Dear design office,

We rent small production machines to electronics and appliance assemblers. We need a benchtop three-axis dispensing robot, complete with its pressure box and teach pendant, and would take 400 sets a year. Each goes to a new user every few months. It travels by van, gets smeared with silicone, and is run by people who did not choose it.

The tip must cover 300 x 300 x 100 mm and clear parts 90 mm tall. We want 500 mm/s sideways and fore and aft, 320 mm/s vertically, with full speed reached within 40 mm. Work and fixture weigh up to 10 kg, the tool up to 3 kg. It must return to a taught point within 0.05 mm.

It must take our 6 oz cartridges (43 mm outside, 1/4 NPT outlet), Luer lock tips, 6 mm air tube at up to 0.7 MPa, and fixtures drilled for M4 on a 40 mm grid. Mains is 110 to 250 V through a C14 inlet, 350 W at most. Line signals use a 25-pin D-sub, the pendant a 9-pin one.

The robot may fill 600 mm of bench width, 650 mm of depth and 650 mm of height; box and pendant stand beside it. Two people lift it, so the set stays under 45 kg.

A stop or power cut must halt motion and dispensing, and the head must not drop. Electrics follow EN 60204-1. Users lean on the base and hit the stop with a fist: allow 200 N for each. Fingers and dripped paste should stay out of the drives. Our fitters adjust and service the drives with ordinary hand tools, without dismantling the frame.

We can pay about 4,800 dollars a set. You have the usual machine builder's shop for cutting, turning, sheet metal, welding and printing, and outside suppliers for castings, mouldings, forgings, extrusions, stampings, circuit boards and coatings.

Regards,
Fleet purchasing

# The design

**1. What each axis has to push**

I estimate the moving parts at 1.2 kg for the table, 2.1 kg for the vertical slide with its holder, and 3.2 kg for the rest of the head. With the rated loads:

- fore and aft (Y): 1.2 + 10 = 11.2 kg
- vertical (Z): 2.1 + 3 = 5.1 kg, or 50 N of weight
- sideways (X): 3.2 + 5.1 = 8.3 kg

**2. Move the work under a fixed bridge**

A single column with an arm leaves one side open. But 81 N at the end of a 350 mm arm bends it about 7.5 times as far as the same load at the middle of a 450 mm beam held at both ends, before the column bends at all. A bridge that travels over a fixed table needs a drive on each side, or one that racks. So the table moves fore and aft, and the head runs on a fixed beam between two posts.

- The table is 148 mm deep. With 300 mm of travel it sweeps 448 mm, inside a 498 mm base.
- The beam sags 81 x 450³ / (48 x 69,000 x 2.2 million) = 0.001 mm.
- At 110 N, the most the X motor gives, the posts sway about 0.015 mm over their free 302 mm, and about 0.023 mm at the 167 N with which brake and friction stop the head. That is gone once the head stands still.
- The beam is hollow. A solid one of the same outline would add about 7 kg and take the set past the 45 kg.

**3. One belt drive, used three times**

A screw of 10 mm lead would have to turn at 3,000 rpm for 500 mm/s, where a stepper has little torque left. A 20-tooth, 3 mm pitch pulley moves 60 mm a turn, so 500 rpm is enough. It sits directly on a 57 mm stepper with 1.26 N m of holding torque.

At speed I count on 0.62 N m, or 0.62 / 0.00955 = 65 N, and on 80 N at the lower Z speed. Allowing 10 N of friction on X and Y and 5 N on Z:

| Axis | Acceleration | Distance to full speed |
|---|---|---|
| X | 55 / 8.3 = 6.6 m/s² | 19 mm |
| Y | 55 / 11.2 = 4.9 m/s² | 25 mm |
| Z, upward | 25 / 5.1 = 4.9 m/s² | 10 mm |

Servos with encoders would notice a lost step. With the price aim in view I left them out: all three axes share open-loop steppers, pulley, idler, tensioner, jaw and clamp, and each homes on an optical switch.

**4. Guides and ends of travel**

X and Y each run on two 12 mm rails, 52 mm apart, with four blocks. If the 10 kg sits 100 mm off centre, the nearer rail takes 98 x 126 / 52 = 237 N, or 119 N a block. Blocks of this size carry kilonewtons. Z has one 15 mm rail with two blocks, which saves aligning a second one.

Polyurethane buffers touch 1.5 to 2.5 mm beyond the travel. The blocks would reach the rail ends 5.6 mm beyond it at the earliest.

**5. A head that stays up**

A balance spring would have to suit every tool. I buy the Z motor with a power-off brake instead: 1.5 / 0.00955 = 157 N at the belt, against 50 N. X and Y lie level, but with 10 N of friction alone the loaded table would coast 0.5² x 11.2 / (2 x 10) = 0.14 m at a stop. So both have the same motor and brake, which once closed stops the table in 0.5² x 11.2 / (2 x (157 + 10)) = 0.008 m. The X brake stands out behind the beam under a bent hood; the Y brake hangs in the base.

The stop button opens a relay. One pole cuts the drivers. The other cuts the supply to the brakes and the dispensing valve, so the brakes close and the pressure drops.

**6. Square again after every repair**

Screws alone would let the axes shift when a fitter takes them apart. 4 mm dowels locate the Y housing on the rear cross member, that member on the base sides, the posts on the sides and the beam between the posts.

**7. Holding a pressurised cartridge**

A plastic cartridge at 0.7 MPa needs support, so it stands in a turned aluminium retainer with a screwed cap. Its cylindrical wall is thinnest at the thread relief, 3.15 mm: 0.7 x 21.75 / 3.15 = 5 MPa.

A hinged strap with a wing screw holds the retainer. A bored support steadies the tip adapter, with a small set screw. To change a cartridge, the operator takes off the tip, slackens the set screw, opens the strap and lifts the retainer out. The holder plate has slots and can be set 27 mm lower or 12 mm higher.

**8. Controls, power and moving leads**

The controls sit on a 40 degree slope across the front, with the power switch and pendant socket on the face below. A 24 V, 350 W supply gives 14.6 A. Three drivers at 2 A and 1.4 A for control and brakes need 7.4 A.

The X and Z leads and the air tube climb the left post into the beam. The Z motor, brake and switch leads and the tube then cross to the head in a drag chain of 17 links. Y wiring stays in the base and the Y housing.

**9. Making 400 a year**

- Base sides, posts, beam, Y housing, Z body, console, covers and belt jaws: extruded 6063-T6. A die costs little next to a casting tool, and the section brings shelves, belt troughs and screw bosses with it. Rail seats carry 0.5 mm of stock and are milled.
- Left and right base sides share one section, as do the X and Z covers. One post serves both sides.
- Slides, table, tool plate, holder, motor mounts, tensioners and belt clamps: milled 6061-T6.
- Retainer, its cap, idler spacers and idler pins: turned.
- Deck, bottom plate, rear panel, tray and box chassis: laser-cut steel, bent where needed. The box cover is punched and bent. The Z end caps and the small covers and end plates are laser-cut aluminium; the covers over the X and Z motors are also bent.
- Cross members: sawn and drilled 6061-T6 bar.
- Motion board: made outside to our own layout.
- Guides, motors, belts, chain, other electrics, pneumatics and pendant: bought.

**10. Assembly and service**

1. Screw the cross members to the sides; add the console.
2. Fit the left post, then the beam with its finished X stage, then the right post and the covers.
3. Mount the Z body, build its stage and close it. Fit the chain.
4. Add the bottom plate with its electronics, the feet and the rear panel. Plug in the leads from above.
5. Lay the deck, bolt down the Y stage, close it and fit the table.
6. Add tool plate, holder and retainer, then the pressure box.

To retension a belt, a fitter loosens two screws and turns two jack screws. First X loses its cover, drawn out sideways; Y its table, lid and front end plate; Z its holder, tool plate, cover and bottom cap. On X the key reaches the jack screws through holes in the right post.

**11. Check against the brief**

- *Reach:* met, 300 x 300 x 100 mm. The area lies 8 mm left of the table's centre and 10 mm behind it, so a square centred on the table gets only 284 x 280 mm. The table itself is 200 x 148 mm; larger fixtures overhang it.
- *90 mm parts:* met. The raised tip is 103.5 mm above the table.
- *Speed, and 40 mm to reach it:* 25 mm at worst by calculation; to be tested, as masses and friction are estimates.
- *Repeatability:* to be tested. 10 N of friction alone can leave 0.015 mm of motor lag.
- *Size:* met for the robot itself, with 600 x 650 x 650 mm allowed. 506 mm over the posts and about 520 mm with the chain loop at the right; about 578 mm deep, 640 mm with the pressure box's lead and tube behind it; 586 mm high. The pendant's plug stands out in front as well. Only 22 mm is left for it before its panel, less than a usual straight D-sub hood, so with every lead plugged in the depth is missed. A flatter plug, or leads laid closer behind, must be worked out.
- *Mass:* met by estimate, about 38.3 kg for the set.
- *Cartridge, tip, air, grid, mains and sockets:* met. The 43 mm cartridge has a 43.5 mm bore, and its 1/4 NPT adapter ends in a Luer lock. The fittings take 6 mm tube, the regulator 0.7 MPa. The table has 20 M4 holes 40 mm apart. The load is 7.4 x 24 = 178 W before the supply's losses, of 350 W allowed. The inlet is a C14 for 110 to 250 V, and the D-subs have 25 and 9 pins.
- *Head stays up:* missed while the brake closes, met from then on, with three times the holding force needed. The drivers lose power at the same moment as the brake, so the head sinks; how far is to be tested. The Z driver must stay live until the brake has closed, both at a stop and at a power cut. What feeds it that long has to be worked out.
- *Stop and power cut:* to be tested. The valve drops and all three axes are braked. By the sum in section 5 the loaded table stops within 9 mm once its brake has closed. Until then the table runs on 5 mm for every 10 ms; the closing time is to be tested.
- *EN 60204-1:* missed by the stop relay, the rest to be tested. The relay is a single channel. One welded contact could defeat the stop, so a safety relay with two monitored channels must replace it. Which one, and its place among the electronics, have to be worked out.
- *200 N:* the deck reaches about 85 MPa and the console slope 66 MPa, below the yield of 140 MPa for DC01 and 170 MPa for 6063-T6. The stop switch itself is to be tested.
- *Fingers and paste:* missed on X and Z. Slots of 13 and 15 mm beside their covers lead to the belts. The Z pulley has a guard; the X pulley and the idlers have none. On Y, slots of 8.7 mm remain under the lid's edges, to be tested with a finger probe and dripped paste. There are no bellows. The slots on X and Z must be closed so far that a finger probe touches no belt, pulley or idler and dripped paste stays out. How has to be worked out, for the slides, 8 and 11 mm thick, run through these slots. Any drag from that adds to the friction in section 3 and to the motor lag under repeatability.
- *Hand tools:* met. Hex keys and a cross-head screwdriver reach the belts as in section 10, and the X motor through its hatch; posts, beam and base sides stay bolted together.
- *Price:* not costed; whether a set keeps to about 4,800 dollars has to be worked out from suppliers' prices. Open-loop steppers, the shared drive parts and the shared sections serve it.
- *Van, silicone and new users:* to be tested by shaking, by cleaning and with unpractised users. Motors, belt clamps and slides have thread lock, the frame's screws none.

Two more points stay open. A lost step goes unnoticed until the next homing, and until then the tip misses its taught points. Encoders must be added, or the buyer asked whether homing before each job is enough. The X cover is held only at its ends, so a push of about 25 N in the middle can bring it onto the slide. It must get a deeper section of its own; 12.5 mm is free in front of it.

The model that follows has none of the changes called for in this section. All of them must be made before its release.

design.py (build123d, millimetres) builds the pieces and their assembly, and ends with product, the parts list, where each made piece names the folder of its shop programs. Its other words: bodies: what moves as one, the first standing still; joins: how the copies of a body hold; joints: a tree, each at 0 in the pose drawn; loops: pins that close a linkage; couples: gears, screws, belts and cables; cables: drawn only; order: each copy with the way it comes from, and how far; show: about six seconds of the product at work; beside: lies by the product; limp: a chain's hinge; carries: the load of its use; yearly: how many are made in a year; spec: the ratings, loads, sizes and flows of such a product; drives: what moves each axis; tools: tool points with their payload; tolerances: datums, sizes and fits that matter, by piece. Part 1 of 4:

FILE: design.py
"""Benchtop three-axis dispensing robot, 300 x 300 x 100, with its pressure box and teach pendant."""
import math
from collections import defaultdict
from functools import cache

from build123d import *


UP, DOWN, RIGHT, LEFT, BACK, FRONT = (0, 0, 1), (0, 0, -1), (1, 0, 0), (-1, 0, 0), (0, 1, 0), (0, -1, 0)

# Screws: ISO metric coarse
pitch = {3: 0.5, 4: 0.7, 5: 0.8, 6: 1, 8: 1.25}
tap_drill = {3: 2.5, 4: 3.3, 5: 4.2, 6: 5, 8: 6.8}
clear = {3: 3.4, 4: 4.5, 5: 5.5, 6: 6.6, 8: 9}
head_room = {3: 6.2, 4: 8, 5: 9}
clinch_hole, standoff_d = {3: 4.2, 4: 5.4}, {3: 4.2, 4: 7.1}
dowel_d, dowel_l, dowel_tight, dowel_slip, lead_in = 4, 14, 3.97, 4.03, 0.4
dowel_in, long_dowel_l = 9, 24
washer_t, terminal_t, lock_washer_t = 0.8, 0.8, 0.5

# Stock gauges
gauge_20, gauge_18, gauge_16, gauge_14, gauge_11, quarter_inch = 0.91, 1.21, 1.52, 1.9, 3.04, 6.35

# Base
base_x, base_l, foot_h, deck_z, seam = 225, 498, 20, 130, 0.4
side_wall, side_top_x, ledge_x, shelf_x, shelf_t, flange_x, flange_t = 4, 198, 194, 176, 8, 195, 8  # inner flanges
cross_x, cross_w, cross_h, cross_screw_x, cross_screw_y, cross_sink = 193, 38.1, 19.05, 185, 10, 6.5
cross_ys = (cross_w / 2, 210, 395)
cross_top = deck_z - gauge_14
shelf_z = cross_top - cross_h
flange_z = foot_h + gauge_14
foot_d, foot_x, foot_ys, bottom_screw_ys = 36, 205, (40, 460), (80, 250, 420)
rear_screws = ((212, flange_z + flange_t / 2), (200, shelf_z - shelf_t / 2))
harness_z, harness_d, harness_bore, side_earth_y, console_earth_x = 66, 20, 17, 380, 104

# Console
slope, slope_y, nose_y, nose_z, apron_y, console_wall = 40, -18, -64, 68, -55, 2.5
console_x = base_x - gauge_16
slope_drop = (slope_y - nose_y) * math.tan(math.radians(slope))
console_lip, console_screw_x, console_screw_z = 7, 120, cross_top - cross_h / 2
console_flange_y, console_bottom_screws = -28, [(x, -38) for x in (-180, 0, 180)]
console_end_screws = ((-17, 124), (-58.5, 80), (-49.5, 27))
keypad_x, keypad_s, keypad_l, keypad_w, keypad_cut, keypad_studs = -89, 30.5, 153, 50, (134, 40), (72, 17)
button_s, button_xs, button_d, stop_x, stop_d = 32.5, (45, 84.5, 175.5), 19, 124, 16
socket_x, socket_z, rocker_x, rocker_z, rocker_cut = -144, 40, 144, 45, (28, 22)
dsub9, dsub25, dsub_cut = 25, 47, (4.3, 11.6, 3.4)  # D-sub, IEC 60807, mounted from behind: between the screws; the cut-out is so much shorter, so high, so round
dsub_shell_h, socket_post_h, io_post_h = 6.2, 3.5, 4.7  # panel and post together end level with the shell

# Posts and beam
post_w, post_d, post_y, post_top, post_wall, post_end_wall, post_web = 28, 100, 422, 483.5, 3, 5, 10
post_web_y, post_bolt_zs, post_cap_screw, post_groove_y = 22, (45, 88), (10, 34), 43
post_sight_x, post_sight_d = 8.5, 9.5
post_lead_u, key_hole = 35, 4.5
beam_z, beam_back, beam_bolt_u = 434, -76, 44
cover_u, cover_t, cover_edge, cover_crown, x_cover_screw = 40, 3.5, 1.5, (29.5, 100), (248, 14)
# Dowels square the axes: Y housing to rear cross member, that to the sides, sides to posts, posts to beam
y_dowel_u, y_dowel_in, post_dowels, beam_dowel_u, beam_dowel_in = 53, 8, ((post_web_y, 36), (-post_web_y, 118)), 37.5, 6

# The three stages, each along its v (x of the piece), u across (y), w up from the rail seats (z)
body_u, body_wall, body_back, lip_w, trough, trough_w, seat_stock, shoulder = 50, 3, -8, 11, (-13, 19.5), -5.8, 0.5, (-17, 1.5)
half_travel = {"X": 150, "Y": 150, "Z": 50}
pose = {"X": 142, "Y": -140, "Z": 30}
motor_v = {"X": 195, "Y": 195, "Z": 133}
seat_u = {"X": 40, "Y": 41, "Z": 46}
lead_d, lead_hole = 5.5, {"X": (200, 43.5), "Y": (226.5, 31), "Z": (100, 15)}
rail_u, rail_over, z_rail_u = 26, 50, -29
mgn12 = dict(w=12, h=8, pitch=25, block=(34.7, 27), under=3, top=13, holes=(15, 20), thread=3.5, at=27)  # MGN12C
mgn15 = dict(w=15, h=10, pitch=40, block=(42.1, 32), under=4, top=16, holes=(20, 25), thread=4, at=23)  # MGN15C
rail_sink, rail_screw_vs, z_rail_screw_vs = 4.5, (-187.5, -137.5, -87.5, -37.5, 37.5, 87.5, 137.5, 187.5), (-80, -40, 0, 40, 80)
motor_w, motor_l, motor_holes, motor_pilot, motor_flange, shaft_d, shaft_l = 56.4, 56, 47.14, 38.1, 5, 8, 21  # NEMA 23
brake_d, brake_l = 56, 28
mount_l, mount_w, mount_t, mount_screw = 57, 78, 6, (19, 34.5)
motor_face = body_back - mount_t
pulley_teeth, belt_pitch, pulley_d, pulley_flange, pulley_hole, belt_b, belt_t, belt_w = 20, 3, 18.34, 22, 26, 15, 1.2, 3.5  # HTD 3M
wheel_gap, wheel_rim, hub_d, hub_w = 15.6, 0.8, 18, -12
wheel_l = wheel_gap + 2 * wheel_rim
set_screw_w = -8.5
bearing_d, bearing_od, bearing_b, bearing_land = 5, 11, 5, 6.8  # 685
idler_over, bridge_l, bridge_u, bridge_leg_u, bridge_tunnel, bridge_top, bridge_foot = 61.5, 18, 37, 21, 13, 19, 8
bridge_screw_u, bridge_adjust, jack_u, jack_w = 32, 5, 23.5, 4
slide_v, slide_w, block_grip = 46.5, 13, 5
jaw_l, jaw_b, jaw_ws, jaw_screw_v, jaw_grooves, jaw_groove = 39, 9, (-4.5, 18), 15, 12, (1.7, 1.1)
grip_l, grip_t, grip_squeeze, grip_screw, grip_window = 18, 5, 0.2, (4.5, 14.5), (21, 19.5, 3)
jaw_face = pulley_d / 2
sensor_over, sensor_screw, flag_us, flag_w = 60, (7, 3.5), (12.5, 19.5), 15.5
flag_l, flag_foot_u, flag_edges = 14, 9, (8.7, 12.5, 18.5)
# Buffers on the slides meet the posts, the Y end plates, the Z bottom cap and the Z stop pin 1.5 to 2.5 beyond the travel, where the blocks have 5.6 of rail
buffer_d, buffer_l, buffer_stud, spacer_af = 10, 15, 6, 7
buffer_lanes = {"X": [(-27, 17)], "Y": [(-46, 13), (46, 13)], "Z": [(-27, 20)]}  # u, w
buffer_spacers = {"X": (12, 12), "Y": (35, 18), "Z": (12, 0)}  # at the far end, at the home end
stop_pin_d, stop_pin_l, stop_pin_tight, stop_gap = 8, 32, 7.97, 2
guard_v, guard_u, guard_foot, guard_h, guard_screw_u = (122, 158), 23.5, 34, 15, 29.5

# Y stage and table
y_mid, y_body_l, y_body_u, y_wall_w, lid_w, lid_t = 252, 480, 60, 6, 22, 2.2
y_front = gauge_11 - y_mid
y_port, lid_port, y_bolt_u, y_gutter_w = (45, 1.5), (56, 18), 36.5, -4
saddle_u, saddle_step_u, saddle_under, saddle_groove, saddle_neck, saddle_top = 72, 41.5, 7.5, (51, 62), 13.2, 23.5
table_l, table_w, table_t, table_grid, table_screw, table_spare = 200, 148, 8, 40, (67, 30), (30, 67.5)
deck_window = (82, 68, 3)

# X slide and Z unit
x_seat_y, x_slide_t, x_cheek_u, x_cheek_top, z_bolt_u, z_dowel_u = 396, 8, (41.5, 51.5), 40, 42, 26
z_seat_y = x_seat_y - x_cheek_top + body_back
z_mid, z_body_v, z_cover_w, z_cover_screw_u, z_cap_screw = 410.5, (-125.5, 166.5), 26, 15.5, (24, -4)
z_slide_t, z_cheek_u, z_cheek_top, z_cheek_v = 11, (45, 54), 32, -84
head_x = -pose["X"]
x_cheek_mid = sum(x_cheek_u) / 2
z_bolt_vs = [beam_z + s * x_cheek_mid - z_mid for s in (1, -1)]
hood_d, hood_z, hood_lip, hood_screw_u, hood_lip_us = 94, 505, 14, 30, (24, 42)  # the cover over the Z motor
tube_hole_at, tube_hole_d = (109.5, -42.5), 8.5
hatch_v, hatch_hood, hatch_window, hatch_screw = (160, 230), (39.5, 25), (165, 40.5), ((170, 218), 44.5)  # the hood stands over the brake of the X motor

# Tool plate and holder
tool_w, tool_h, tool_t, tool_r, tool_u, tool_first, tool_pitch = 115, 208, 8, 8, 49.5, 33, 18.5
tool_vs = [tool_first - k * tool_pitch for k in range(7)]
tool_centre_v, tool_spare_vs = slide_v - tool_h / 2, (-125, -143)
holder_u, holder_w, holder_t, holder_v, holder_corner, holder_slot_u = 8, 74, 8, (-161, 98.5), 10, 21
holder_slots, holder_screw_vs = ((10, 84), (-118, -65)), (22, -92)
axis_w = 38  # from the holder plate to the retainer's axis
clamp_v, clamp_t, clamp_ring, clamp_pin_x, clamp_lug, clamp_screw_x, clamp_gap, clamp_back_u = -34.5, 12, 5, 32.5, 4.5, -38, 1.5, 12
support_v, support_t, support_screw_u, luer_d = -154.5, 10, 12, 10
luer_thread, luer_pitch, luer_depth = 7.8, 2.5, 7  # Luer lock, ISO 80369-7
retainer_d, retainer_l, retainer_bore, retainer_floor, retainer_neck, retainer_r, retainer_z = 52, 177.5, 43.5, 4, 18, 7, 303.5
cap_d, cap_l, cap_top, cap_thread, cap_pitch, cap_relief = 57, 28.5, 8.4, 20, 1.5, 3.15  # M52 x 1.5
g18_d, g18_pitch, bleed_at = 9.73, 0.907, (14, -8)  # G1/8
cartridge_d, cartridge_bore, cartridge_rim, gasket_t, gasket_squeeze = 43, 40.4, 1.5, 2, 0.4  # 6 oz cartridge
cap_z = retainer_z + retainer_l + cartridge_rim + gasket_t - gasket_squeeze + cap_top

# Drag chain
chain_y, chain_pitch, chain_h, chain_half, chain_links, chain_start, chain_turn, chain_back, chain_end_l = 416, 25, 18, 20, 17, 169.5, 46, 178, 26
chain_ear, chain_foot, chain_slot = 25, (17, 8), (50, 418, 24, 26)

# Electrics in the base
tray_x, tray_y, tray_z = 172, (42, 398), foot_h + 10
tray_posts = [(x, y) for x in (-44, 164) for y in (50, 164, 392)] + [(-164, 50), (-164, 392)]
tray_top = tray_z + gauge_18
supply_at, supply_size, supply_holes = (100, 282), (115, 215, 30), (50, 150)  # 350 W enclosed supply
driver_x, driver_ys, driver_size, driver_holes = -109, (150, 245, 340), (118, 75.5, 34), 112
relay_at, relay_holes, strip_at, strip_holes = (-2, 330), 60, (-2, 225), 64
board_at, board_size, board_holes, board_t, board_z = (48, 104), (160, 110), (150, 100), 1.6, tray_z + 10
io_at, round_sockets, air_at, fan_at, fan_holes, inlet_at, inlet_cut, inlet_holes = (-125, 85), ((-62, 95), (-62, 55)), (-175, 55), (78, 70), 50, (145, 70), (28, 32), 36
earth_studs = {"inlet": (180, 73), "supply": (180, 42), "side": (198, 42), "console": (198, 73)}
fuses_at, fuse_l, rear_flange = {"Drive fuse holder": (36, 45), "Control fuse holder": (-36, 45)}, 28, (170, 14)  # to both sides of the Y brake

# Pressure box, standing on its side, and pendant
box_at, box_x, box_l, box_h, box_eave, box_lip, box_screw_ys = (-286, 340, 0), 29, 160, 220, 3, 15, (40, 80, 120)
box_cover_x, box_cover_t, box_bend_r, box_play = -box_x - 2, gauge_16, 1, 0.3  # the cover is stiff enough to be tumbled
gauge_z, gauge_d, vacuum_at, outlet_at, regulator_z, regulator_d = 184, 41, (-13, 145), (13, 145), 111, 30
timer_windows = ((-14, 66, 16, 40), (12, 82, 15, 16), (12, 56, 15, 28))
box_switch_at, shot_at, timer_at, valve_at, box_part_holes = (-7, 24), (16, 24), (20, 66), (95, 150), 22
field_l, field_w, field_r, field_h = 149, 43, 2, 1.5  # the floor of the sunken field in each end
box_inlet_z, box_socket_z, box_feet = 111, 50, [(y, z) for y in (18, 145) for z in (28, 192)]
pendant_at, pendant_h, pendant_head, pendant_grip, pendant_t = (440, 130, 0), 248, 71, 49, 34


# Features that many pieces share

def outline(*points, mode=Mode.ADD):
    """A polygon in the open sketch; a third number rounds that corner."""
    with BuildSketch(mode=Mode.PRIVATE) as sketch:
        area = sum(a[0] * b[1] - a[1] * b[0] for a, b in zip(points, points[1:] + points[:1]))
        Polygon(*[p[:2] for p in (points if area > 0 else points[::-1])], align=None)
        for r in {p[2] for p in points if len(p) > 2}:
            fillet([sketch.vertices().sort_by_distance((*p[:2], 0))[0] for p in points if p[2:] == (r,)], r)
    add(sketch.sketch, mode=mode)


def both_sides(*points):
    """The right half of an outline, and its mirror image."""
    return (*points, *[(-p[0], *p[1:]) for p in reversed(points)])


def d_shape(span, short, h, r, at=(0, 0), mode=Mode.ADD):
    """The outline of a D-sub shell, wide side down."""
    half = (span - short) / 2
    corner = half + r / math.tan(math.radians(40)) - r
    corners = both_sides((corner, -h / 2), (corner - h * math.tan(math.radians(10)), h / 2))
    outline(*[(at[0] + x, at[1] + y, r) for x, y in corners], mode=mode)


def four(a, b):
    return [(i * a, j * b) for i in (-1, 1) for j in (-1, 1)]


def block(x, y, z, mode=Mode.ADD):
    with Locations((sum(x) / 2, sum(y) / 2, sum(z) / 2)):
        Box(abs(x[1] - x[0]), abs(y[1] - y[0]), abs(z[1] - z[0]), mode=mode)


def rod(d, z0, z1, mode=Mode.ADD):
    with Locations((0, 0, (z0 + z1) / 2)):
        Cylinder(d / 2, abs(z1 - z0), mode=mode)


def facing(spot, way=UP):
    return Location(Plane(spot, z_dir=way))


def drilled(d, depth, spots, way=UP):
    """Holes that start at the spots, on a face that looks that way."""
    with Locations(*[facing(spot, way) for spot in spots]):
        Cylinder(d / 2, depth, align=(Align.CENTER, Align.CENTER, Align.MAX), mode=Mode.SUBTRACT)


def countersunk(d, spots, way=UP):
    """90 degree cones, d across at the face."""
    with Locations(*[facing(spot, way) for spot in spots]):
        Cone(0, d / 2, d / 2, align=(Align.CENTER, Align.CENTER, Align.MAX), mode=Mode.SUBTRACT)


def seat(d, depth, spots, way=UP):
    """Holes for a pin or spigot, with a lead-in on the face from which it comes."""
    drilled(d, depth, spots, way)
    countersunk(round(d + 2 * lead_in, 1), spots, way)


def tapped_blind(m, depth, spots, way=UP):
    drilled(m, depth, spots, way)
    drilled(tap_drill[m], depth + 3 * pitch[m], spots, way)


def counterbored(m, depth, sink, spots, way=UP):
    drilled(clear[m], depth, spots, way)
    drilled(head_room[m], sink, spots, way)


def at_level(z, spots):
    return [(x, y, z) for x, y in spots]


def turned(*points):
    """A half section (radius, z), revolved about z."""
    with BuildSketch(Plane.XZ, mode=Mode.PRIVATE) as sketch:
        outline(*points)
    revolve(sketch.sketch, Axis.Z)


def hexagon(af, z0, z1, mode=Mode.ADD):
    with BuildSketch(Plane.XY.offset(z0), mode=Mode.PRIVATE) as sketch:
        RegularPolygon(af / 2, 6, major_radius=False)
    extrude(sketch.sketch, z1 - z0, mode=mode)


def pad(l, w, r, z0, z1, spots=((0, 0),), mode=Mode.ADD):
    """Rounded rectangles, extruded along z."""
    with BuildSketch(Plane.XY.offset(z0), mode=Mode.PRIVATE) as sketch:
        with Locations(*spots):
            RectangleRounded(l, w, r)
    extrude(sketch.sketch, z1 - z0, mode=mode)


def plain_ring(outside, bore, length):
    with BuildPart() as p:
        rod(outside, 0, length)
        Hole(bore / 2)
    return p.part


def thread(male, d, step, start, end):
    return {"male": male, "d": d, "pitch": step, "from": list(start), "to": list(end)}


# Base

def base_side(hand):
    """Drawn as the right side; its section lies in x and z. The left post is the right one turned round, so hand swaps its dowels."""
    inner = base_x - side_wall
    with BuildPart() as p:
        with BuildSketch(Plane.XZ):
            outline((base_x, foot_h, 0.5), (base_x, deck_z, 1), (side_top_x, deck_z, 0.5), (side_top_x, cross_top), (ledge_x, cross_top, 0.5), (ledge_x, cross_top - side_wall, 0.5),
                    (side_top_x, cross_top - side_wall, 1), (side_top_x, shelf_z, 1), (shelf_x, shelf_z, 1), (shelf_x, shelf_z - shelf_t, 1), (inner, shelf_z - shelf_t, 2),
                    (inner, flange_z + flange_t, 2), (flange_x, flange_z + flange_t, 1), (flange_x, flange_z, 1), (inner, flange_z), (inner, foot_h, 0.5))
            outline((side_top_x + side_wall + 2, shelf_z - side_wall, 2), (inner, shelf_z - side_wall, 2), (inner, deck_z - side_wall, 2), (side_top_x + side_wall, deck_z - side_wall, 2),
                    (side_top_x + side_wall, shelf_z), mode=Mode.SUBTRACT)
        extrude(amount=-base_l)
        drilled(5, shelf_t, [(cross_screw_x, y + s * cross_screw_y, shelf_z) for y in cross_ys for s in (-1, 1)])
        drilled(8, flange_t, [(foot_x, y, flange_z) for y in foot_ys], DOWN)
        drilled(4, flange_t, [(foot_x, y, flange_z) for y in (*bottom_screw_ys, side_earth_y)], DOWN)
        drilled(clear[6], side_wall, [(base_x, post_y + s * post_web_y, z) for s in (-1, 1) for z in post_bolt_zs], RIGHT)
        seat(dowel_slip, side_wall, [(base_x, post_y + hand * y, z) for y, z in post_dowels], RIGHT)
        seat(dowel_slip, shelf_t, [(cross_screw_x, cross_ys[-1], shelf_z)])
        drilled(harness_d, side_wall, [(base_x, post_y, harness_z)], RIGHT)
        tapped_blind(4, 8, [(x, base_l, z) for x, z in rear_screws], BACK)
    return p.part


@cache
def make_right_base_side():
    return base_side(1)


@cache
def make_left_base_side():
    with BuildPart() as p:
        add(mirror(base_side(-1), Plane.YZ, mode=Mode.PRIVATE))
    return p.part


@cache
def make_cross_member():
    with BuildPart() as p:
        block((-cross_x, cross_x), (-cross_w / 2, cross_w / 2), (-cross_h, 0))
        counterbored(5, cross_h, cross_sink, at_level(0, four(cross_screw_x, cross_screw_y)))
        tapped_blind(4, 12, [(s * y_bolt_u, 0, 0) for s in (-1, 1)])
        seat(dowel_tight, cross_h, [(s * cross_screw_x, 0, 0) for s in (-1, 1)])  # only the rear one is dowelled
        seat(dowel_tight, y_dowel_in + 1, [(s * y_dowel_u, 0, 0) for s in (-1, 1)])
        drilled(clear[4], cross_w, [(s * console_screw_x, cross_w / 2, -cross_h / 2) for s in (-1, 1)], BACK)
    return p.part


deck_bolts = [(s * y_bolt_u, y) for s in (-1, 1) for y in cross_ys]


@cache
def make_deck():
    with BuildPart() as p:
        with BuildSketch():
            with Locations((0, base_l / 2)):
                RectangleRounded(2 * (side_top_x - 2 * seam), base_l - 2 * seam, 1)
            with Locations((0, y_mid + motor_v["Y"] + deck_window[2])):  # for the Y motor
                RectangleRounded(*deck_window[:2], 2, mode=Mode.SUBTRACT)
            with Locations(*deck_bolts, *[(s * y_dowel_u, cross_ys[-1]) for s in (-1, 1)]):
                Circle(clear[5] / 2, mode=Mode.SUBTRACT)
        extrude(amount=gauge_14)
    return p.part


bottom_screws = [(s * foot_x, y) for s in (-1, 1) for y in bottom_screw_ys] + console_bottom_screws
feet = [(s * foot_x, y) for s in (-1, 1) for y in foot_ys]


@cache
def make_bottom_plate():
    with BuildPart() as p:
        with BuildSketch():
            edge, front = base_x - side_wall - 0.5, apron_y + console_wall + 0.5
            outline(*both_sides((edge, front, 2), (edge, base_l - 0.5, 2)))
            for spots, d in ((bottom_screws, clear[5]), (feet, clear[8]), (tray_posts, standoff_d[4])):
                with Locations(*spots):
                    Circle(d / 2, mode=Mode.SUBTRACT)
            with Locations((0, 14)):  # air inlet
                with GridLocations(14, 1, 15, 1):
                    SlotOverall(36, 4, rotation=90, mode=Mode.SUBTRACT)
        extrude(amount=gauge_14)
    return p.part


def around(centre, spots):
    return [(centre[0] + x, centre[1] + y) for x, y in spots]


supply_screws = around(supply_at, four(supply_holes[0] / 2, supply_holes[1] / 2))
tray_nuts = ([(driver_x + s * driver_holes / 2, y) for y in driver_ys for s in (-1, 1)]
             + [(x + s * span / 2, y) for (x, y), span in ((relay_at, relay_holes), (strip_at, strip_holes)) for s in (-1, 1)])
board_screws = [(i * board_holes[0] / 2, j * board_holes[1] / 2) for i in (-1, 0, 1) for j in (-1, 0, 1) if i or j]
board_posts = around(board_at, board_screws)


@cache
def make_tray():
    with BuildPart() as p:
        with BuildSketch():
            outline(*both_sides((tray_x, tray_y[0], 3), (tray_x, tray_y[1] + 2, 3)))
            for spots, d in ((tray_posts + supply_screws, clear[4]), (tray_nuts, clinch_hole[4]), (board_posts, standoff_d[3])):
                with Locations(*spots):
                    Circle(d / 2, mode=Mode.SUBTRACT)
        extrude(amount=gauge_18)
    return p.part


rear_panel_screws = [(s * x, z) for s in (-1, 1) for x, z in rear_screws]
rear_nuts, io_posts = ([(x + s * span / 2, z) for s in (-1, 1)] for (x, z), span in ((inlet_at, inlet_holes), (io_at, dsub25)))
fan_screws = around(fan_at, four(fan_holes / 2, fan_holes / 2))


@cache
def make_rear_panel():
    """Its inner face lies at y = 0; the flange carries the rear edge of the deck."""
    t, (half, leg) = gauge_16, rear_flange
    with BuildPart() as p:
        with BuildSketch(Plane.XZ):
            outline(*both_sides((base_x, foot_h, 1.5), (base_x, deck_z, 1.5), (half + 3, deck_z, 1), (half + 3, cross_top - 3 * t, 1.4), (half, cross_top - 3 * t, 1.4), (half, cross_top - 2 * t)))
            for spots, d in ((rear_panel_screws + fan_screws, clear[4]), (rear_nuts, clinch_hole[3]), (io_posts, 3.2), (round_sockets, 16.3), ([air_at, *fuses_at.values()], 12.3), (earth_studs.values(), 4)):
                with Locations(*spots):
                    Circle(d / 2, mode=Mode.SUBTRACT)
            d_shape(dsub25, *dsub_cut, io_at, Mode.SUBTRACT)
            with Locations(inlet_at):
                RectangleRounded(*inlet_cut, 1, mode=Mode.SUBTRACT)
            with Locations(fan_at):
                for r in (13, 19.5, 26):
                    for k in range(3):
                        SlotArc(Edge.make_circle(r, start_angle=120 * k + 18, end_angle=120 * k + 102), 4, mode=Mode.SUBTRACT)
        extrude(amount=-t)
        with BuildSketch(Plane.YZ):
            outline((0, cross_top - 3 * t), (t, cross_top - 3 * t), (t, cross_top, 2 * t), (-leg, cross_top), (-leg, cross_top - t), (0, cross_top - t, t))
        extrude(amount=half, both=True)
    return p.part


slope_face = Location((0, slope_y, deck_z), (slope, 0, 0))
apron_face = Location((0, apron_y, 0), (90, 0, 0))
console_skin = ((0, deck_z, 0.6), (slope_y, deck_z, 4), (nose_y, deck_z - slope_drop, 4), (nose_y, nose_z, 2.5), (apron_y - 1.5, nose_z, 0.6), (apron_y - 1.5, nose_z - 4, 0.6), (apron_y, nose_z - 4, 0.6), (apron_y, foot_h, 1))
console_earth = (console_earth_x, console_bottom_screws[0][1])
keypad_stud_spots = around((keypad_x, -keypad_s), four(*keypad_studs))


@cache
def make_console():
    w = console_wall
    knee, chin = w * math.tan(math.radians(slope / 2)), w * math.tan(math.radians(45 - slope / 2))
    with BuildPart() as p:
        with BuildSketch(Plane.YZ):
            outline(*console_skin, (apron_y + w, foot_h, 0.6), (apron_y + w, flange_z), (console_flange_y, flange_z, 1), (console_flange_y, flange_z + 5, 1), (apron_y + w, flange_z + 5, 2),
                    (apron_y + w, nose_z + w, 2), (nose_y + w, nose_z + w, 1), (nose_y + w, deck_z - slope_drop - chin, 1.5), (slope_y + knee, deck_z - w, 1.5),
                    (-console_lip, deck_z - w, 2), (-console_lip, shelf_z + 3, 1), (0, shelf_z + 3, 1))
            with Locations(*console_end_screws):  # screw bosses
                Circle(4)
        extrude(amount=console_x, both=True)
        with BuildSketch(Plane(slope_face)):
            with Locations((keypad_x, -keypad_s)):
                RectangleRounded(*keypad_cut, 3.5)
            for spots, d in ((keypad_stud_spots, clear[3]), ([(x, -button_s) for x in button_xs], button_d + 0.5), ([(stop_x, -button_s)], stop_d + 0.5)):
                with Locations(*spots):
                    Circle(d / 2)
        extrude(amount=-w - 1, mode=Mode.SUBTRACT)
        with BuildSketch(Plane(apron_face)):
            d_shape(dsub9, *dsub_cut, (socket_x, socket_z))
            with Locations((rocker_x, rocker_z)):
                RectangleRounded(*rocker_cut, 1.8)
        extrude(amount=-w, mode=Mode.SUBTRACT)
        drilled(3.2, w, [(socket_x + s * dsub9 / 2, apron_y, socket_z) for s in (-1, 1)], FRONT)
        drilled(4, console_lip, [(s * console_screw_x, 0, console_screw_z) for s in (-1, 1)], BACK)
        drilled(4, 5, at_level(flange_z, [*console_bottom_screws, console_earth]), DOWN)
        for s in (-1, 1):
            tapped_blind(3, 8, [(s * console_x, y, z) for y, z in console_end_screws], (s, 0, 0))
    return p.part


@cache
def make_console_end_plate():
    with BuildPart() as p:
        with BuildSketch():
            outline(*console_skin[:4], (apron_y, nose_z, 1), console_skin[-1], (0, foot_h, 0.6))
            with Locations(*console_end_screws):
                Circle(clear[3] / 2, mode=Mode.SUBTRACT)
        extrude(amount=gauge_16)
    return p.part


# Gantry

post_cap_screws = [(post_cap_screw[0], s * post_cap_screw[1]) for s in (-1, 1)]


@cache
def make_post():
    """Its inner face lies at x = 0. Both narrow faces have the cover's holes, so one piece serves left and right."""
    near, far, web = post_wall, post_w - post_wall, post_web_y - post_web / 2
    with BuildPart() as p:
        with BuildSketch(Plane.XY.offset(foot_h)):
            with Locations((post_w / 2, 0)):
                RectangleRounded(post_w, post_d, 1)
                with Locations(*four(post_w / 2, post_groove_y)):
                    RectangleRounded(1.6, 2, 0.5, mode=Mode.SUBTRACT)
            boss_x, boss_y, end = post_cap_screw[0] + 4, post_cap_screw[1] + 4, post_d / 2 - post_end_wall
            for s in (-1, 1):
                outline(*[(x, s * y, 2) for x, y in ((near, boss_y), (boss_x, boss_y), (boss_x, web + post_web), (far, web + post_web), (far, end), (near, end))], mode=Mode.SUBTRACT)
            outline((near, web, 2), (far, web, 2), (far, -web, 2), (near, -web, 2), mode=Mode.SUBTRACT)
        extrude(amount=post_top - foot_h)
        tapped_blind(6, 14, [(0, s * post_web_y, z) for s in (-1, 1) for z in post_bolt_zs], LEFT)
        seat(dowel_tight, dowel_in + 1, [(0, y, z) for y, z in post_dowels], LEFT)
        seat(dowel_slip, dowel_l - beam_dowel_in + 1, [(0, y, beam_z + u) for y, u in four(post_web_y, beam_dowel_u)], LEFT)
        counterbored(5, post_w, 5.5, [(post_w, y, beam_z + u) for y, u in four(post_web_y, beam_bolt_u)], RIGHT)
        drilled(harness_d, post_wall, [(0, 0, harness_z)], LEFT)
        drilled(harness_d, post_wall, [(0, 0, beam_z + s * post_lead_u) for s in (-1, 1)], LEFT)
        drilled(key_hole, post_w, [(post_w, x_seat_y - jack_w - post_y, beam_z + s * jack_u) for s in (-1, 1)], RIGHT)  # for the key that tightens the X belt
        for s in (-1, 1):
            drilled(post_sight_d, post_end_wall + 2, [(post_sight_x, s * post_d / 2, beam_z + k * cover_u) for k in (-1, 1)], (0, s, 0))
            drilled(4, post_end_wall + 2, [(x_cover_screw[0] - base_x, s * post_d / 2, beam_z + k * x_cover_screw[1]) for k in (-1, 1)], (0, s, 0))
        tapped_blind(4, 8, at_level(post_top, post_cap_screws))
        tapped_blind(4, 8, at_level(foot_h, post_cap_screws), DOWN)
    return p.part


@cache
def make_post_cap():
    with BuildPart() as p:
        pad(post_w, post_d, 1, 0, gauge_20, [(post_w / 2, 0)])
        drilled(clear[4], gauge_20, at_level(gauge_20, post_cap_screws))
    return p.part


def rail_edge(axis):
    """The side of the master rail that lies against the shoulder."""
    return z_rail_u + mgn15["w"] / 2 if axis == "Z" else -rail_u + mgn12["w"] / 2


def stage_floor(axis):
    """The inner face of a stage body as extruded, from +u to -u: seat, belt trough, shoulder, seat."""
    return ((trough[1], seat_stock), (trough[1], trough_w, 0.4), (trough[0], trough_w, 1), (trough[0], seat_stock, 0.5), (shoulder[0], seat_stock), (shoulder[0], shoulder[1]),
            (rail_edge(axis) - seat_stock, shoulder[1]), (rail_edge(axis) - seat_stock, seat_stock))


def channel(axis, back):
    inner = body_u - body_wall
    return ((body_u, back, 1), (body_u, lip_w, 1), (inner, lip_w, 1), (inner, seat_stock, 0.5), *stage_floor(axis), (-inner, seat_stock, 0.5), (-inner, lip_w, 1), (-body_u, lip_w, 1), (-body_u, back, 1))


@cache
def body_section(axis):
    with BuildSketch(Plane.YZ, mode=Mode.PRIVATE) as sketch:
        if axis == "Y":
            wall, (u, w) = y_body_u - body_wall, y_port
            half = ((y_body_u, body_back, 0.5), (y_body_u, y_wall_w, 1), (wall, y_wall_w, 1), (wall, y_gutter_w, 1), (u + 4, y_gutter_w, 1), (u + 4, w + 4, 3), (u - 4, w + 4, 3), (u - 4, seat_stock))
            outline(*half, *stage_floor(axis), *[(-q[0], *q[1:]) for q in reversed(half)])
        else:
            outline(*channel(axis, beam_back if axis == "X" else body_back))
        if axis == "X":
            inner, boss, w = body_u - body_wall, beam_bolt_u - 4.5, x_seat_y - post_y - post_web_y
            outline(*both_sides((inner, body_back, 1), (inner, w + 4.5, 1), (boss, w + 4.5, 3), (boss, w - 4.5, 3), (inner, w - 4.5, 1), (inner, beam_back + body_wall, 1)), mode=Mode.SUBTRACT)
    return sketch.sketch


body_ends = {"X": (-base_x, base_x), "Y": (y_front, y_front + y_body_l), "Z": z_body_v}


def rail_screws(axis):
    return [(v, z_rail_u) for v in z_rail_screw_vs] if axis == "Z" else [(v, s * rail_u) for s in (-1, 1) for v in rail_screw_vs]


def idler_v(axis):
    return -half_travel[axis] - idler_over


def sensor_screws(axis):
    return [(half_travel[axis] + sensor_over + sensor_screw[0], rail_u + s * sensor_screw[1]) for s in (-1, 1)]


def shoulder_end(axis):
    return -half_travel[axis] - rail_over


def stage_body(axis):
    """What beam, Y housing and Z body share: the section, its milled seats and the holes of the drive."""
    (v0, v1), top = body_ends[axis], shoulder[1]
    extrude(body_section(axis).moved(Pos(v0)), v1 - v0)
    block((v0, v1), (trough[1], seat_u[axis]), (0, seat_stock), Mode.SUBTRACT)
    block((v0, v1), (rail_edge(axis), -seat_u[axis]), (0, top), Mode.SUBTRACT)
    block((v0, shoulder_end(axis)), (rail_edge(axis), trough[0]), (0, top), Mode.SUBTRACT)
    drilled(3, -body_back, at_level(0, rail_screws(axis) + sensor_screws(axis)))
    drilled(4, -body_back, at_level(0, around((motor_v[axis], 0), four(*mount_screw)) + [(idler_v(axis), s * bridge_screw_u) for s in (-1, 1)]))
    drilled(pulley_hole, top - body_back, [(motor_v[axis], 0, top)])
    drilled(lead_d, top - body_back, [(*lead_hole[axis], top)])


def chain_angles(start, turn):
    """The direction of each link: flat on the beam, round the bend, and back."""
    return [min(max((k - start / chain_pitch) * turn, 0), chain_back) for k in range(chain_links)]


def chain_reach(angles):
    return [chain_pitch * sum(f(math.radians(a)) for a in angles) for f in (math.cos, math.sin)]


chain_drawn = chain_angles(chain_start, chain_turn)
chain_x, chain_z = head_x + body_u + chain_end_l - chain_reach(chain_drawn)[0], beam_z + body_u + chain_h / 2
chain_pins = [(chain_x + dx, chain_y, chain_z + dz) for dx, dz in (chain_reach(chain_drawn[:k]) for k in range(chain_links + 1))]
chain_top = chain_pins[-1][2]
hatch_screws = [(v, s * hatch_screw[1]) for v in hatch_screw[0] for s in (-1, 1)]
beam_dowels = [(s * beam_dowel_u, x_seat_y - post_y + post_web_y) for s in (-1, 1)]


@cache
def make_beam():
    with BuildPart() as p:
        stage_body("X")
        for s in (-1, 1):
            tapped_blind(5, 15, [(s * base_x, u, x_seat_y - post_y + w) for u, w in four(beam_bolt_u, post_web_y)], (s, 0, 0))
            seat(dowel_tight, beam_dowel_in + 1, [(s * base_x, u, w) for u, w in beam_dowels], (s, 0, 0))
        pad(2 * (base_x - hatch_window[0]), 2 * hatch_window[1], 5, beam_back, beam_back + body_wall, [(base_x, 0)], Mode.SUBTRACT)  # for the X motor
        drilled(3, body_wall, at_level(beam_back, hatch_screws), DOWN)
        with BuildSketch(Plane.XZ.offset(body_u)):  # the chain's cables
            with Locations((chain_slot[0] - chain_x, x_seat_y - chain_slot[1])):
                RectangleRounded(*chain_slot[2:], 5)
        extrude(amount=-body_wall, mode=Mode.SUBTRACT)
        drilled(3, body_wall, [(chain_foot[0] - chain_x, -body_u, x_seat_y - chain_y + s * chain_foot[1]) for s in (-1, 1)], FRONT)
    return p.part


@cache
def make_motor_hatch():
    """Its feet lie on the back of the beam; its hood covers the brake of the X motor."""
    t, (v0, v1), u, top = gauge_16, hatch_v, hatch_hood[0], -hatch_hood[1]
    with BuildPart() as p:
        with BuildSketch(Plane.YZ.offset(v0 + 3 * t)):
            outline(*both_sides((u - t, top + t, t), (u - t, t, 2 * t), (body_u - 0.5, t), (body_u - 0.5, 0), (u, 0, t), (u, top, 2 * t)))
        extrude(amount=v1 - v0 - 6 * t)
        with BuildSketch(Plane.XZ):
            outline((v0, 0), (v0, top, 2 * t), (v1, top, 2 * t), (v1, 0), (v1 - t, 0), (v1 - t, top + t, t), (v0 + t, top + t, t), (v0 + t, 0))
        extrude(amount=u - 3 * t, both=True)
        drilled(clear[3], gauge_16, at_level(gauge_16, hatch_screws))
    return p.part


def cover_strip(v0, v1, m, screws):
    # Crowned; its middle is flat, so that the screws seat
    with BuildPart() as p:
        with BuildSketch(Plane.YZ.offset(v0)):
            outline(*both_sides((cover_u, 0, 0.5), (cover_u, cover_edge, 0.5), (cover_crown[0], cover_t, cover_crown[1])))
        extrude(amount=v1 - v0)
        drilled(clear[m], cover_t, at_level(cover_t, screws))
    return p.part


z_cover_screws = [(v, s * z_cover_screw_u) for v in (z_body_v[0] - quarter_inch / 2, z_body_v[1] + quarter_inch / 2) for s in (-1, 1)]


@cache
def make_x_cover():
    return cover_strip(-base_x - post_w, base_x + post_w, 4, four(*x_cover_screw))


@cache
def make_z_cover():
    return cover_strip(z_body_v[0] - quarter_inch, z_body_v[1] + quarter_inch, 3, z_cover_screws)


# Y stage

y_bolts = [(y - y_mid, s * y_bolt_u) for y in cross_ys for s in (-1, 1)]
y_bolt_sink = 4.2


@cache
def make_y_housing():
    with BuildPart() as p:
        stage_body("Y")
        counterbored(4, -body_back, y_bolt_sink, at_level(0, y_bolts))
        seat(dowel_slip, y_gutter_w - body_back, [(cross_ys[-1] - y_mid, s * y_dowel_u, body_back) for s in (-1, 1)], DOWN)
        for v, way in zip(body_ends["Y"], (LEFT, RIGHT)):
            tapped_blind(4, 8, [(v, s * y_port[0], y_port[1]) for s in (-1, 1)], way)
    return p.part


@cache
def make_y_lid():
    u, w = lid_port
    with BuildPart() as p:
        with BuildSketch(Plane.YZ.offset(y_front)):
            outline(*both_sides((y_body_u, lid_w, 1.5), (y_body_u, w - 3.3, 1), (u - 3.3, w - 3.3, 2), (u - 3.3, lid_w - lid_t, 1)))
        extrude(amount=y_body_l)
        for v, way in zip(body_ends["Y"], (LEFT, RIGHT)):
            tapped_blind(3, 7, [(v, s * u, w) for s in (-1, 1)], way)
    return p.part


@cache
def make_y_end_plate():
    with BuildPart() as p:
        with BuildSketch():
            outline(*both_sides((y_body_u, body_back + 0.2, 0.5), (y_body_u, lid_w + 0.3, 1.5)))
            for (u, w), m in ((y_port, 4), (lid_port, 3)):
                with Locations((u, w), (-u, w)):
                    Circle(clear[m] / 2, mode=Mode.SUBTRACT)
        extrude(amount=gauge_11)
    return p.part


def guide(axis):
    return mgn15 if axis == "Z" else mgn12


def block_spots(axis):
    return [(s * guide(axis)["at"], u) for u in ([z_rail_u] if axis == "Z" else [-rail_u, rail_u]) for s in (-1, 1)]


def block_screws(axis):
    return [spot for centre in block_spots(axis) for spot in around(centre, four(*[d / 2 for d in guide(axis)["holes"]]))]


jaw_screws = [(s * jaw_screw_v, jaw_face - jaw_groove[1] / 2 - jaw_b / 2) for s in (-1, 1)]


def slide_fittings(axis, top):
    """What the three slides share: the window over the belt clamp, and the holes for home flag and buffers."""
    pad(*grip_window, slide_w, top, [(0, jaw_face - 0.5)], Mode.SUBTRACT)
    tapped_blind(3, 5.7, [(slide_v, u, flag_w) for u in flag_us], RIGHT)
    for s in (-1, 1):
        tapped_blind(4, buffer_stud + 2, [(s * slide_v, u, w) for u, w in buffer_lanes[axis]], (s, 0, 0))


@cache
def make_y_saddle():
    top = slide_w + block_grip
    with BuildPart() as p:
        with BuildSketch(Plane.YZ):
            outline(*both_sides((saddle_step_u, slide_w), (saddle_step_u, saddle_under), (saddle_u, saddle_under), (saddle_u, saddle_top), (saddle_groove[1], saddle_top),
                                (saddle_groove[1], saddle_neck), (saddle_groove[0], saddle_neck), (saddle_groove[0], top)))
        extrude(amount=slide_v, both=True)
        spots = at_level(top, block_screws("Y") + jaw_screws)
        drilled(clear[3], block_grip, spots)
        countersunk(2 * clear[3], spots)  # ISO 10642 M3
        tapped_blind(4, 8, at_level(saddle_top, four(*table_screw[::-1])))
        seat(dowel_tight, dowel_in + 1, [(0, s * table_screw[0], saddle_top) for s in (-1, 1)])
        slide_fittings("Y", top)
    return p.part


table_sink = 4.4


@cache
def make_table():
    with BuildPart() as p:
        pad(table_l, table_w, 1.5, 0, table_t)
        grid = [(i * table_grid, (j + 0.5) * table_grid) for i in range(-2, 3) for j in range(-2, 2)]
        drilled(4, table_t, at_level(table_t, grid + [(0, s * table_spare[1]) for s in (-1, 1)]))
        counterbored(4, table_t, table_sink, at_level(table_t, four(*table_screw) + four(*table_spare)))
        seat(dowel_slip, table_t, [(s * table_screw[0], 0, 0) for s in (-1, 1)], DOWN)
    return p.part


# The drive of a stage

@cache
def make_motor_mount():
    with BuildPart() as p:
        pad(mount_l, mount_w, 3, 0, mount_t)
        seat(motor_pilot + 0.05, mount_t, [(0, 0, 0)], DOWN)
        drilled(4, mount_t, at_level(mount_t, four(motor_holes / 2, motor_holes / 2)))
        drilled(clear[4], mount_t, at_level(mount_t, four(*mount_screw)))
    return p.part


pin_d, pin_end_d, pin_tight, pin_head = bearing_d - 0.01, 4.5, 4.47, 2
spacer_l, spacer_bore = slide_w - belt_w - bearing_b, bearing_d + 0.2
pin_shank_l, pin_ramp, pin_l = 2 * bearing_b + spacer_l - 1.5, 1, bridge_top - belt_w + bearing_b


@cache
def make_tensioner():
    with BuildPart() as p:
        with BuildSketch(Plane.YZ):
            outline(*both_sides((bridge_tunnel, slide_w), (bridge_tunnel, 0), (bridge_u, 0), (bridge_u, bridge_foot), (bridge_leg_u, bridge_foot), (bridge_leg_u, bridge_top)))
        extrude(amount=bridge_l / 2, both=True)
        with BuildSketch():
            with Locations((0, bridge_screw_u), (0, -bridge_screw_u)):
                SlotCenterToCenter(bridge_adjust, clear[4])
        extrude(amount=bridge_foot, mode=Mode.SUBTRACT)
        seat(pin_tight, bridge_top - slide_w, [(0, 0, slide_w)], DOWN)
        jacks = [(-bridge_l / 2, s * jack_u, jack_w) for s in (-1, 1)]
        drilled(4, bridge_l, jacks, LEFT)
    return p.part


@cache
def make_idler_pin():
    """It slips through the bearings; its thinner end is pressed into the tensioner until the head bears on the inner rings and the spacer."""
    r, end = pin_d / 2, pin_end_d / 2
    with BuildPart() as p:
        turned((0, -pin_head), (bearing_land / 2, -pin_head), (bearing_land / 2, 0), (r, 0), (r, pin_shank_l), (end, pin_shank_l + pin_ramp), (end, pin_l - lead_in), (end - lead_in, pin_l), (0, pin_l))
    return p.part


@cache
def make_idler_spacer():
    return plain_ring(bearing_land, spacer_bore, spacer_l)


def grip_screws(u):
    return [(s * grip_screw[0], u, grip_screw[1]) for s in (-1, 1)]


@cache
def make_belt_jaw():
    """Its grooves take the belt's teeth; its middle rises above the belt for the clamp's screws, and its shoulders carry the slide."""
    low, high = jaw_ws
    with BuildPart() as p:
        with BuildSketch(Plane.XY.offset(low)):
            with Locations((0, jaw_face - jaw_b / 2)):
                RectangleRounded(jaw_l, jaw_b, 0.5)
            with Locations((0, jaw_face)), GridLocations(belt_pitch, 1, jaw_grooves, 1):  # HTD 3M, a little under the tooth's size
                SlotOverall(2 * jaw_groove[1], jaw_groove[0], rotation=90, mode=Mode.SUBTRACT)
        extrude(amount=high - low)
        for s in (-1, 1):
            block((s * grip_l / 2, s * jaw_l / 2), (jaw_face - jaw_b, jaw_face), (slide_w, high), Mode.SUBTRACT)
        tapped_blind(3, 7, at_level(slide_w, jaw_screws))
        drilled(3, jaw_b, grip_screws(jaw_face - jaw_b), FRONT)
    return p.part


grip_rebate, grip_rebate_w = belt_t - grip_squeeze, belt_w + belt_b / 2 + 0.5


@cache
def make_belt_clamp():
    """Two screws draw it against the jaw; its rebate is shallower than the belt's back, and presses the teeth into the grooves."""
    with BuildPart() as p:
        block((-grip_l / 2, grip_l / 2), (jaw_face, jaw_face + grip_t), jaw_ws)
        block((-grip_l / 2, grip_l / 2), (jaw_face, jaw_face + grip_rebate), (jaw_ws[0], grip_rebate_w), Mode.SUBTRACT)
        drilled(clear[3], grip_t, grip_screws(jaw_face + grip_t), BACK)
    return p.part


@cache
def make_home_flag():
    """Its foot lies on the slide's end at x = 0."""
    t, (low, foot, top) = gauge_20, flag_edges
    near, far = rail_u - t / 2, rail_u + t / 2
    with BuildPart() as p:
        with BuildSketch(Plane.XY.offset(low)):
            outline((0, flag_foot_u), (t, flag_foot_u), (t, near, t), (flag_l, near), (flag_l, far), (0, far, 2 * t))
        extrude(amount=top - low)
        block((0, 5), (flag_foot_u, far), (low, foot), Mode.SUBTRACT)
        drilled(clear[3], t, [(t, u, flag_w) for u in flag_us], RIGHT)
    return p.part


# X slide and Z unit

@cache
def make_x_slide():
    top = slide_w + x_slide_t
    with BuildPart() as p:
        with BuildSketch(Plane.YZ):
            outline(*both_sides((x_cheek_u[1], slide_w), (x_cheek_u[1], x_cheek_top), (x_cheek_u[0], x_cheek_top), (x_cheek_u[0], top)))
        extrude(amount=slide_v, both=True)
        counterbored(3, x_slide_t, x_slide_t - block_grip, at_level(top, block_screws("X") + jaw_screws))
        tapped_blind(4, 10, at_level(x_cheek_top, four(z_bolt_u, x_cheek_mid)))
        seat(dowel_tight, dowel_in + 1, [(z_dowel_u, s * x_cheek_mid, x_cheek_top) for s in (-1, 1)])
        slide_fittings("X", top)
    return p.part


z_bolts = [(v, s * z_bolt_u) for v in z_bolt_vs for s in (-1, 1)]
z_cap_screws = [(s * z_cap_screw[0], z_cap_screw[1]) for s in (-1, 1)]
hood_lip_v = hood_z - hood_lip + 4 - z_mid
jack_pin_at = (shoulder_end("Z") + dowel_d / 2, jack_u)
stop_pin_at = (half_travel["Z"] + slide_v + buffer_l + stop_gap + stop_pin_d / 2, buffer_lanes["Z"][0][0])
guard_screws = [(sum(guard_v) / 2, s * guard_screw_u) for s in (-1, 1)]


@cache
def make_z_body():
    with BuildPart() as p:
        stage_body("Z")
        counterbored(4, -body_back, y_bolt_sink, at_level(0, z_bolts))
        seat(dowel_slip, -body_back, [(v, z_dowel_u, body_back) for v in z_bolt_vs], DOWN)
        seat(dowel_tight, -body_back, [(*jack_pin_at, 0)])
        seat(stop_pin_tight, -body_back, [(*stop_pin_at, 0)])
        drilled(3, -body_back, at_level(0, [(hood_lip_v, u) for u in hood_lip_us] + guard_screws))
        drilled(tube_hole_d, seat_stock - body_back, [(*tube_hole_at, body_back)], DOWN)
        for v, way in zip(z_body_v, (LEFT, RIGHT)):
            tapped_blind(3, 7, [(v, u, w) for u, w in z_cap_screws], way)
    return p.part


@cache
def make_pulley_guard():
    """Keeps a finger that goes in beside the Z cover out of the pulley."""
    t = gauge_20
    with BuildPart() as p:
        with BuildSketch(Plane.YZ.offset(guard_v[0])):
            outline(*both_sides((guard_u - t, guard_h - t, t), (guard_u - t, 0, 2 * t), (guard_foot, 0), (guard_foot, t), (guard_u, t, t), (guard_u, guard_h, 2 * t)))
        extrude(amount=guard_v[1] - guard_v[0])
        drilled(clear[3], t, at_level(t, guard_screws))
    return p.part


def z_cap(back):
    with BuildPart() as p:
        with BuildSketch():
            outline(*both_sides((body_u, back, 1), (body_u, lip_w, 1), (cover_u - 1, lip_w, 2), (cover_u - 1, z_cover_w, 1)))
        extrude(amount=quarter_inch)
        drilled(clear[3], quarter_inch, at_level(quarter_inch, z_cap_screws))
        tapped_blind(3, 7, [(s * z_cover_screw_u, z_cover_w, quarter_inch / 2) for s in (-1, 1)], BACK)
        if back < body_back:
            tapped_blind(3, 8, [(s * hood_screw_u, back, quarter_inch / 2) for s in (-1, 1)], FRONT)
    return p.part


@cache
def make_z_bottom_cap():
    return z_cap(body_back)


@cache
def make_z_top_cap():
    return z_cap(body_back - hood_d + gauge_16)


hood_top, hood_front = z_mid + z_body_v[1], z_seat_y - body_back


@cache
def make_z_motor_cover():
    """Its front edges lie at y = 0, against the back of the Z body."""
    t, inner = gauge_16, body_u - 2 * gauge_16 - 1
    with BuildPart() as p:
        with BuildSketch(Plane.XY.offset(hood_z + 3 * t)):
            outline(*both_sides((body_u, hood_d, 2 * t), (body_u, 0), (body_u - t, 0), (body_u - t, hood_d - t, t)))
        extrude(amount=hood_top - hood_z - 3 * t)
        block((-inner + 1, inner - 1), (hood_d - t, hood_d), (hood_top, hood_top + quarter_inch + 0.5))
        with BuildSketch(Plane.YZ):
            outline((hood_d, hood_z + 3 * t), (hood_d, hood_z, 2 * t), (t, hood_z, t), (t, hood_z - hood_lip), (0, hood_z - hood_lip), (0, hood_z + t, 2 * t), (hood_d - t, hood_z + t, t), (hood_d - t, hood_z + 3 * t))
        extrude(amount=inner, both=True)
        drilled(clear[3], t, [(s * hood_screw_u, hood_d, hood_top + quarter_inch / 2) for s in (-1, 1)], BACK)
        block((0, inner), (0, 3 * t), (hood_z - hood_lip, hood_z + t), Mode.SUBTRACT)  # no lip on the side where the chain is in the screwdriver's way
        drilled(clear[3], t, [(-u, t, z_mid + hood_lip_v) for u in hood_lip_us], BACK)
        with BuildSketch(Plane.YZ.offset(body_u)):
            with Locations((chain_y - hood_front, chain_top)):
                RectangleRounded(30, 14, 3)
        extrude(amount=-t, mode=Mode.SUBTRACT)
        drilled(clinch_hole[3], t, [(body_u, chain_y - hood_front + s * chain_ear, chain_top) for s in (-1, 1)], RIGHT)
    return p.part

@cache
def make_z_slide():
    top, (inner, outer) = slide_w + z_slide_t, z_cheek_u
    with BuildPart() as p:
        with BuildSketch(Plane.XY.offset(slide_w)):
            half = ((slide_v, outer, 5), (z_cheek_v, outer, 2), (z_cheek_v, inner, 2), (-slide_v, inner, 7))
            outline(*half, *[(v, -u, r) for v, u, r in reversed(half)])
        extrude(amount=z_cheek_top - slide_w)
        block((z_cheek_v, slide_v), (-inner, inner), (top, z_cheek_top), Mode.SUBTRACT)
        block((z_cheek_v, slide_v), (-outer, z_rail_u + mgn15["block"][1] / 2), (slide_w, mgn15["top"]), Mode.SUBTRACT)
        counterbored(3, z_slide_t, top - mgn15["top"] - block_grip, at_level(top, block_screws("Z") + jaw_screws))
        tapped_blind(4, 8, [(v, s * tool_u, z_cheek_top) for v in tool_vs[::2] for s in (-1, 1)])
        seat(dowel_tight, dowel_in + 1, [(tool_vs[3], s * tool_u, z_cheek_top) for s in (-1, 1)])
        slide_fittings("Z", top)
    return p.part


# Tool plate, holder and retainer

holder_screws = [(v, s * holder_slot_u) for v in holder_screw_vs for s in (-1, 1)]


@cache
def make_tool_plate():
    with BuildPart() as p:
        pad(tool_h, tool_w, tool_r, 0, tool_t, [(tool_centre_v, 0)])
        counterbored(4, tool_t, table_sink, [(v, s * tool_u, tool_t) for v in tool_vs[::2] for s in (-1, 1)])
        seat(dowel_slip, tool_t, [(v, s * tool_u, 0) for v in tool_vs[1::2] for s in (-1, 1)], DOWN)
        drilled(4, tool_t, at_level(tool_t, around((0, holder_u), holder_screws) + [(v, 0) for v in tool_spare_vs]))
    return p.part


holder_back_screws = [(v, s * u) for v, u in ((clamp_v, clamp_back_u), (support_v, support_screw_u)) for s in (-1, 1)]


@cache
def make_holder_plate():
    (low, high), u, c = holder_v, holder_w / 2, holder_corner
    with BuildPart() as p:
        with BuildSketch():
            outline((high, u, 1), (low + c, u), (low, u - c), (low, c - u), (low + c, -u), (high, -u, 1))
            for a, b in holder_slots:
                with Locations(((a + b) / 2, holder_slot_u), ((a + b) / 2, -holder_slot_u)):
                    SlotCenterToCenter(b - a, clear[4], mode=Mode.SUBTRACT)
        extrude(amount=holder_t)
        counterbored(4, holder_t, table_sink, at_level(0, holder_back_screws), DOWN)
    return p.part


clamp_step = clamp_lug + 0.7


@cache
def make_clamp_saddle():
    """About the retainer's axis; the hinge lug is its lower half."""
    side, ear = clamp_pin_x + clamp_lug, clamp_screw_x - 5
    with BuildPart() as p:
        with BuildSketch():
            outline((side, axis_w, 1), (-side, axis_w, 1), (-side, 28, 4), (ear, 22, 2), (ear, clamp_gap / 2, 1), (clamp_pin_x - 8, clamp_gap / 2),
                    (clamp_pin_x - 8, -clamp_lug), (side, -clamp_lug, clamp_lug - 0.1))
            Circle(retainer_d / 2, mode=Mode.SUBTRACT)
            Rectangle(retainer_d, 2 * clamp_lug, align=(Align.CENTER, Align.MAX), mode=Mode.SUBTRACT)
        extrude(amount=clamp_t / 2, both=True)
        block((0, side), (-clamp_step, clamp_step), (0, clamp_t / 2), Mode.SUBTRACT)
        drilled(clear[3], clamp_t / 2, [(clamp_pin_x, 0, 0)])
        tapped_blind(4, 10, [(s * clamp_back_u, axis_w, 0) for s in (-1, 1)], BACK)
        tapped_blind(4, 11, [(clamp_screw_x, clamp_gap / 2, 0)], FRONT)
    return p.part


@cache
def make_clamp_strap():
    """Its lug is round about the hinge and runs out at 45 degrees, so it swings past the retainer."""
    side, ear, r = clamp_pin_x + clamp_lug, clamp_screw_x - 5, retainer_d / 2
    nose = clamp_pin_x - clamp_lug * math.tan(math.radians(22.5))
    with BuildPart() as p:
        with BuildSketch() as sketch:
            Circle(r + clamp_ring)
            split(bisect_by=Plane.XZ.offset(clamp_gap / 2))
            outline((ear, -clamp_gap / 2, 1), (ear, -7, 1), (side, -7, 2), (side, clamp_lug, clamp_lug - 0.1), (nose, clamp_lug, clamp_lug - 0.1), (nose - clamp_lug - clamp_gap / 2, -clamp_gap / 2))
            fillet([v for v in sketch.vertices() if abs(v.Y + 7) < 0.01 and abs(v.X) < r + clamp_ring], 3.5)
            Circle(r, mode=Mode.SUBTRACT)
        extrude(amount=clamp_t / 2, both=True)
        block((0, side), (-clamp_step, clamp_step), (-clamp_t / 2, 0), Mode.SUBTRACT)
        drilled(3, clamp_t / 2, [(clamp_pin_x, 0, clamp_t / 2)])
        drilled(clear[4], 7, [(clamp_screw_x, -7, 0)], FRONT)
    return p.part


support_nose = 12


@cache
def make_nozzle_support():
    with BuildPart() as p:
        with BuildSketch():
            outline(*both_sides((21, axis_w), (21, 22), (14, -4), (6, -support_nose)))
        extrude(amount=support_t / 2, both=True)
        seat(luer_d + 0.2, support_t, [(0, 0, support_t / 2)])
        drilled(3, support_nose - luer_d / 2 + 1, [(0, -support_nose, 0)], FRONT)
        tapped_blind(4, 10, [(s * support_screw_u, axis_w, 0) for s in (-1, 1)], BACK)
    return p.part


@cache
def make_retainer():
    r, bore, relief = retainer_d / 2, retainer_bore / 2, retainer_l - cap_thread
    with BuildPart() as p:
        turned((retainer_neck / 2, 0), (r, 0, retainer_r), (r, relief - cap_relief), (r - 1.1, relief - cap_relief), (r - 1.1, relief), (r, relief), (r, retainer_l - 1.2), (r - 1.2, retainer_l),
               (bore + lead_in, retainer_l), (bore, retainer_l - lead_in), (bore, retainer_floor), (retainer_neck / 2, retainer_floor))
    return p.part


@cache
def make_retainer_cap():
    """Its top lies at z = 0."""
    r, bore = cap_d / 2, retainer_d / 2
    with BuildPart() as p:
        turned((g18_d / 2, 0), (r, 0, 2), (r, 0.5 - cap_l), (r - 0.5, -cap_l), (bore, -cap_l), (bore, -cap_top - cap_relief), (bore + 0.2, -cap_top - cap_relief), (bore + 0.2, -cap_top), (g18_d / 2, -cap_top))
        drilled(5, cap_top, [(*bleed_at, 0)])
    return p.part


@cache
def make_cap_gasket():
    return plain_ring(retainer_d, cartridge_bore - 1, gasket_t)


# Pressure box: its face lies at y = 0

box_face_holes = (((0, gauge_z), gauge_d + 0.4), (vacuum_at, 16.3), (outlet_at, 12.3), ((0, regulator_z), regulator_d + 0.4), (shot_at, 8.3))
box_screw_zs = (box_lip - 5, box_h - box_lip + 5)
box_switch_cut = 13
box_part_screws = [(y, z + s * box_part_holes / 2) for y, z in (timer_at, valve_at) for s in (-1, 1)]
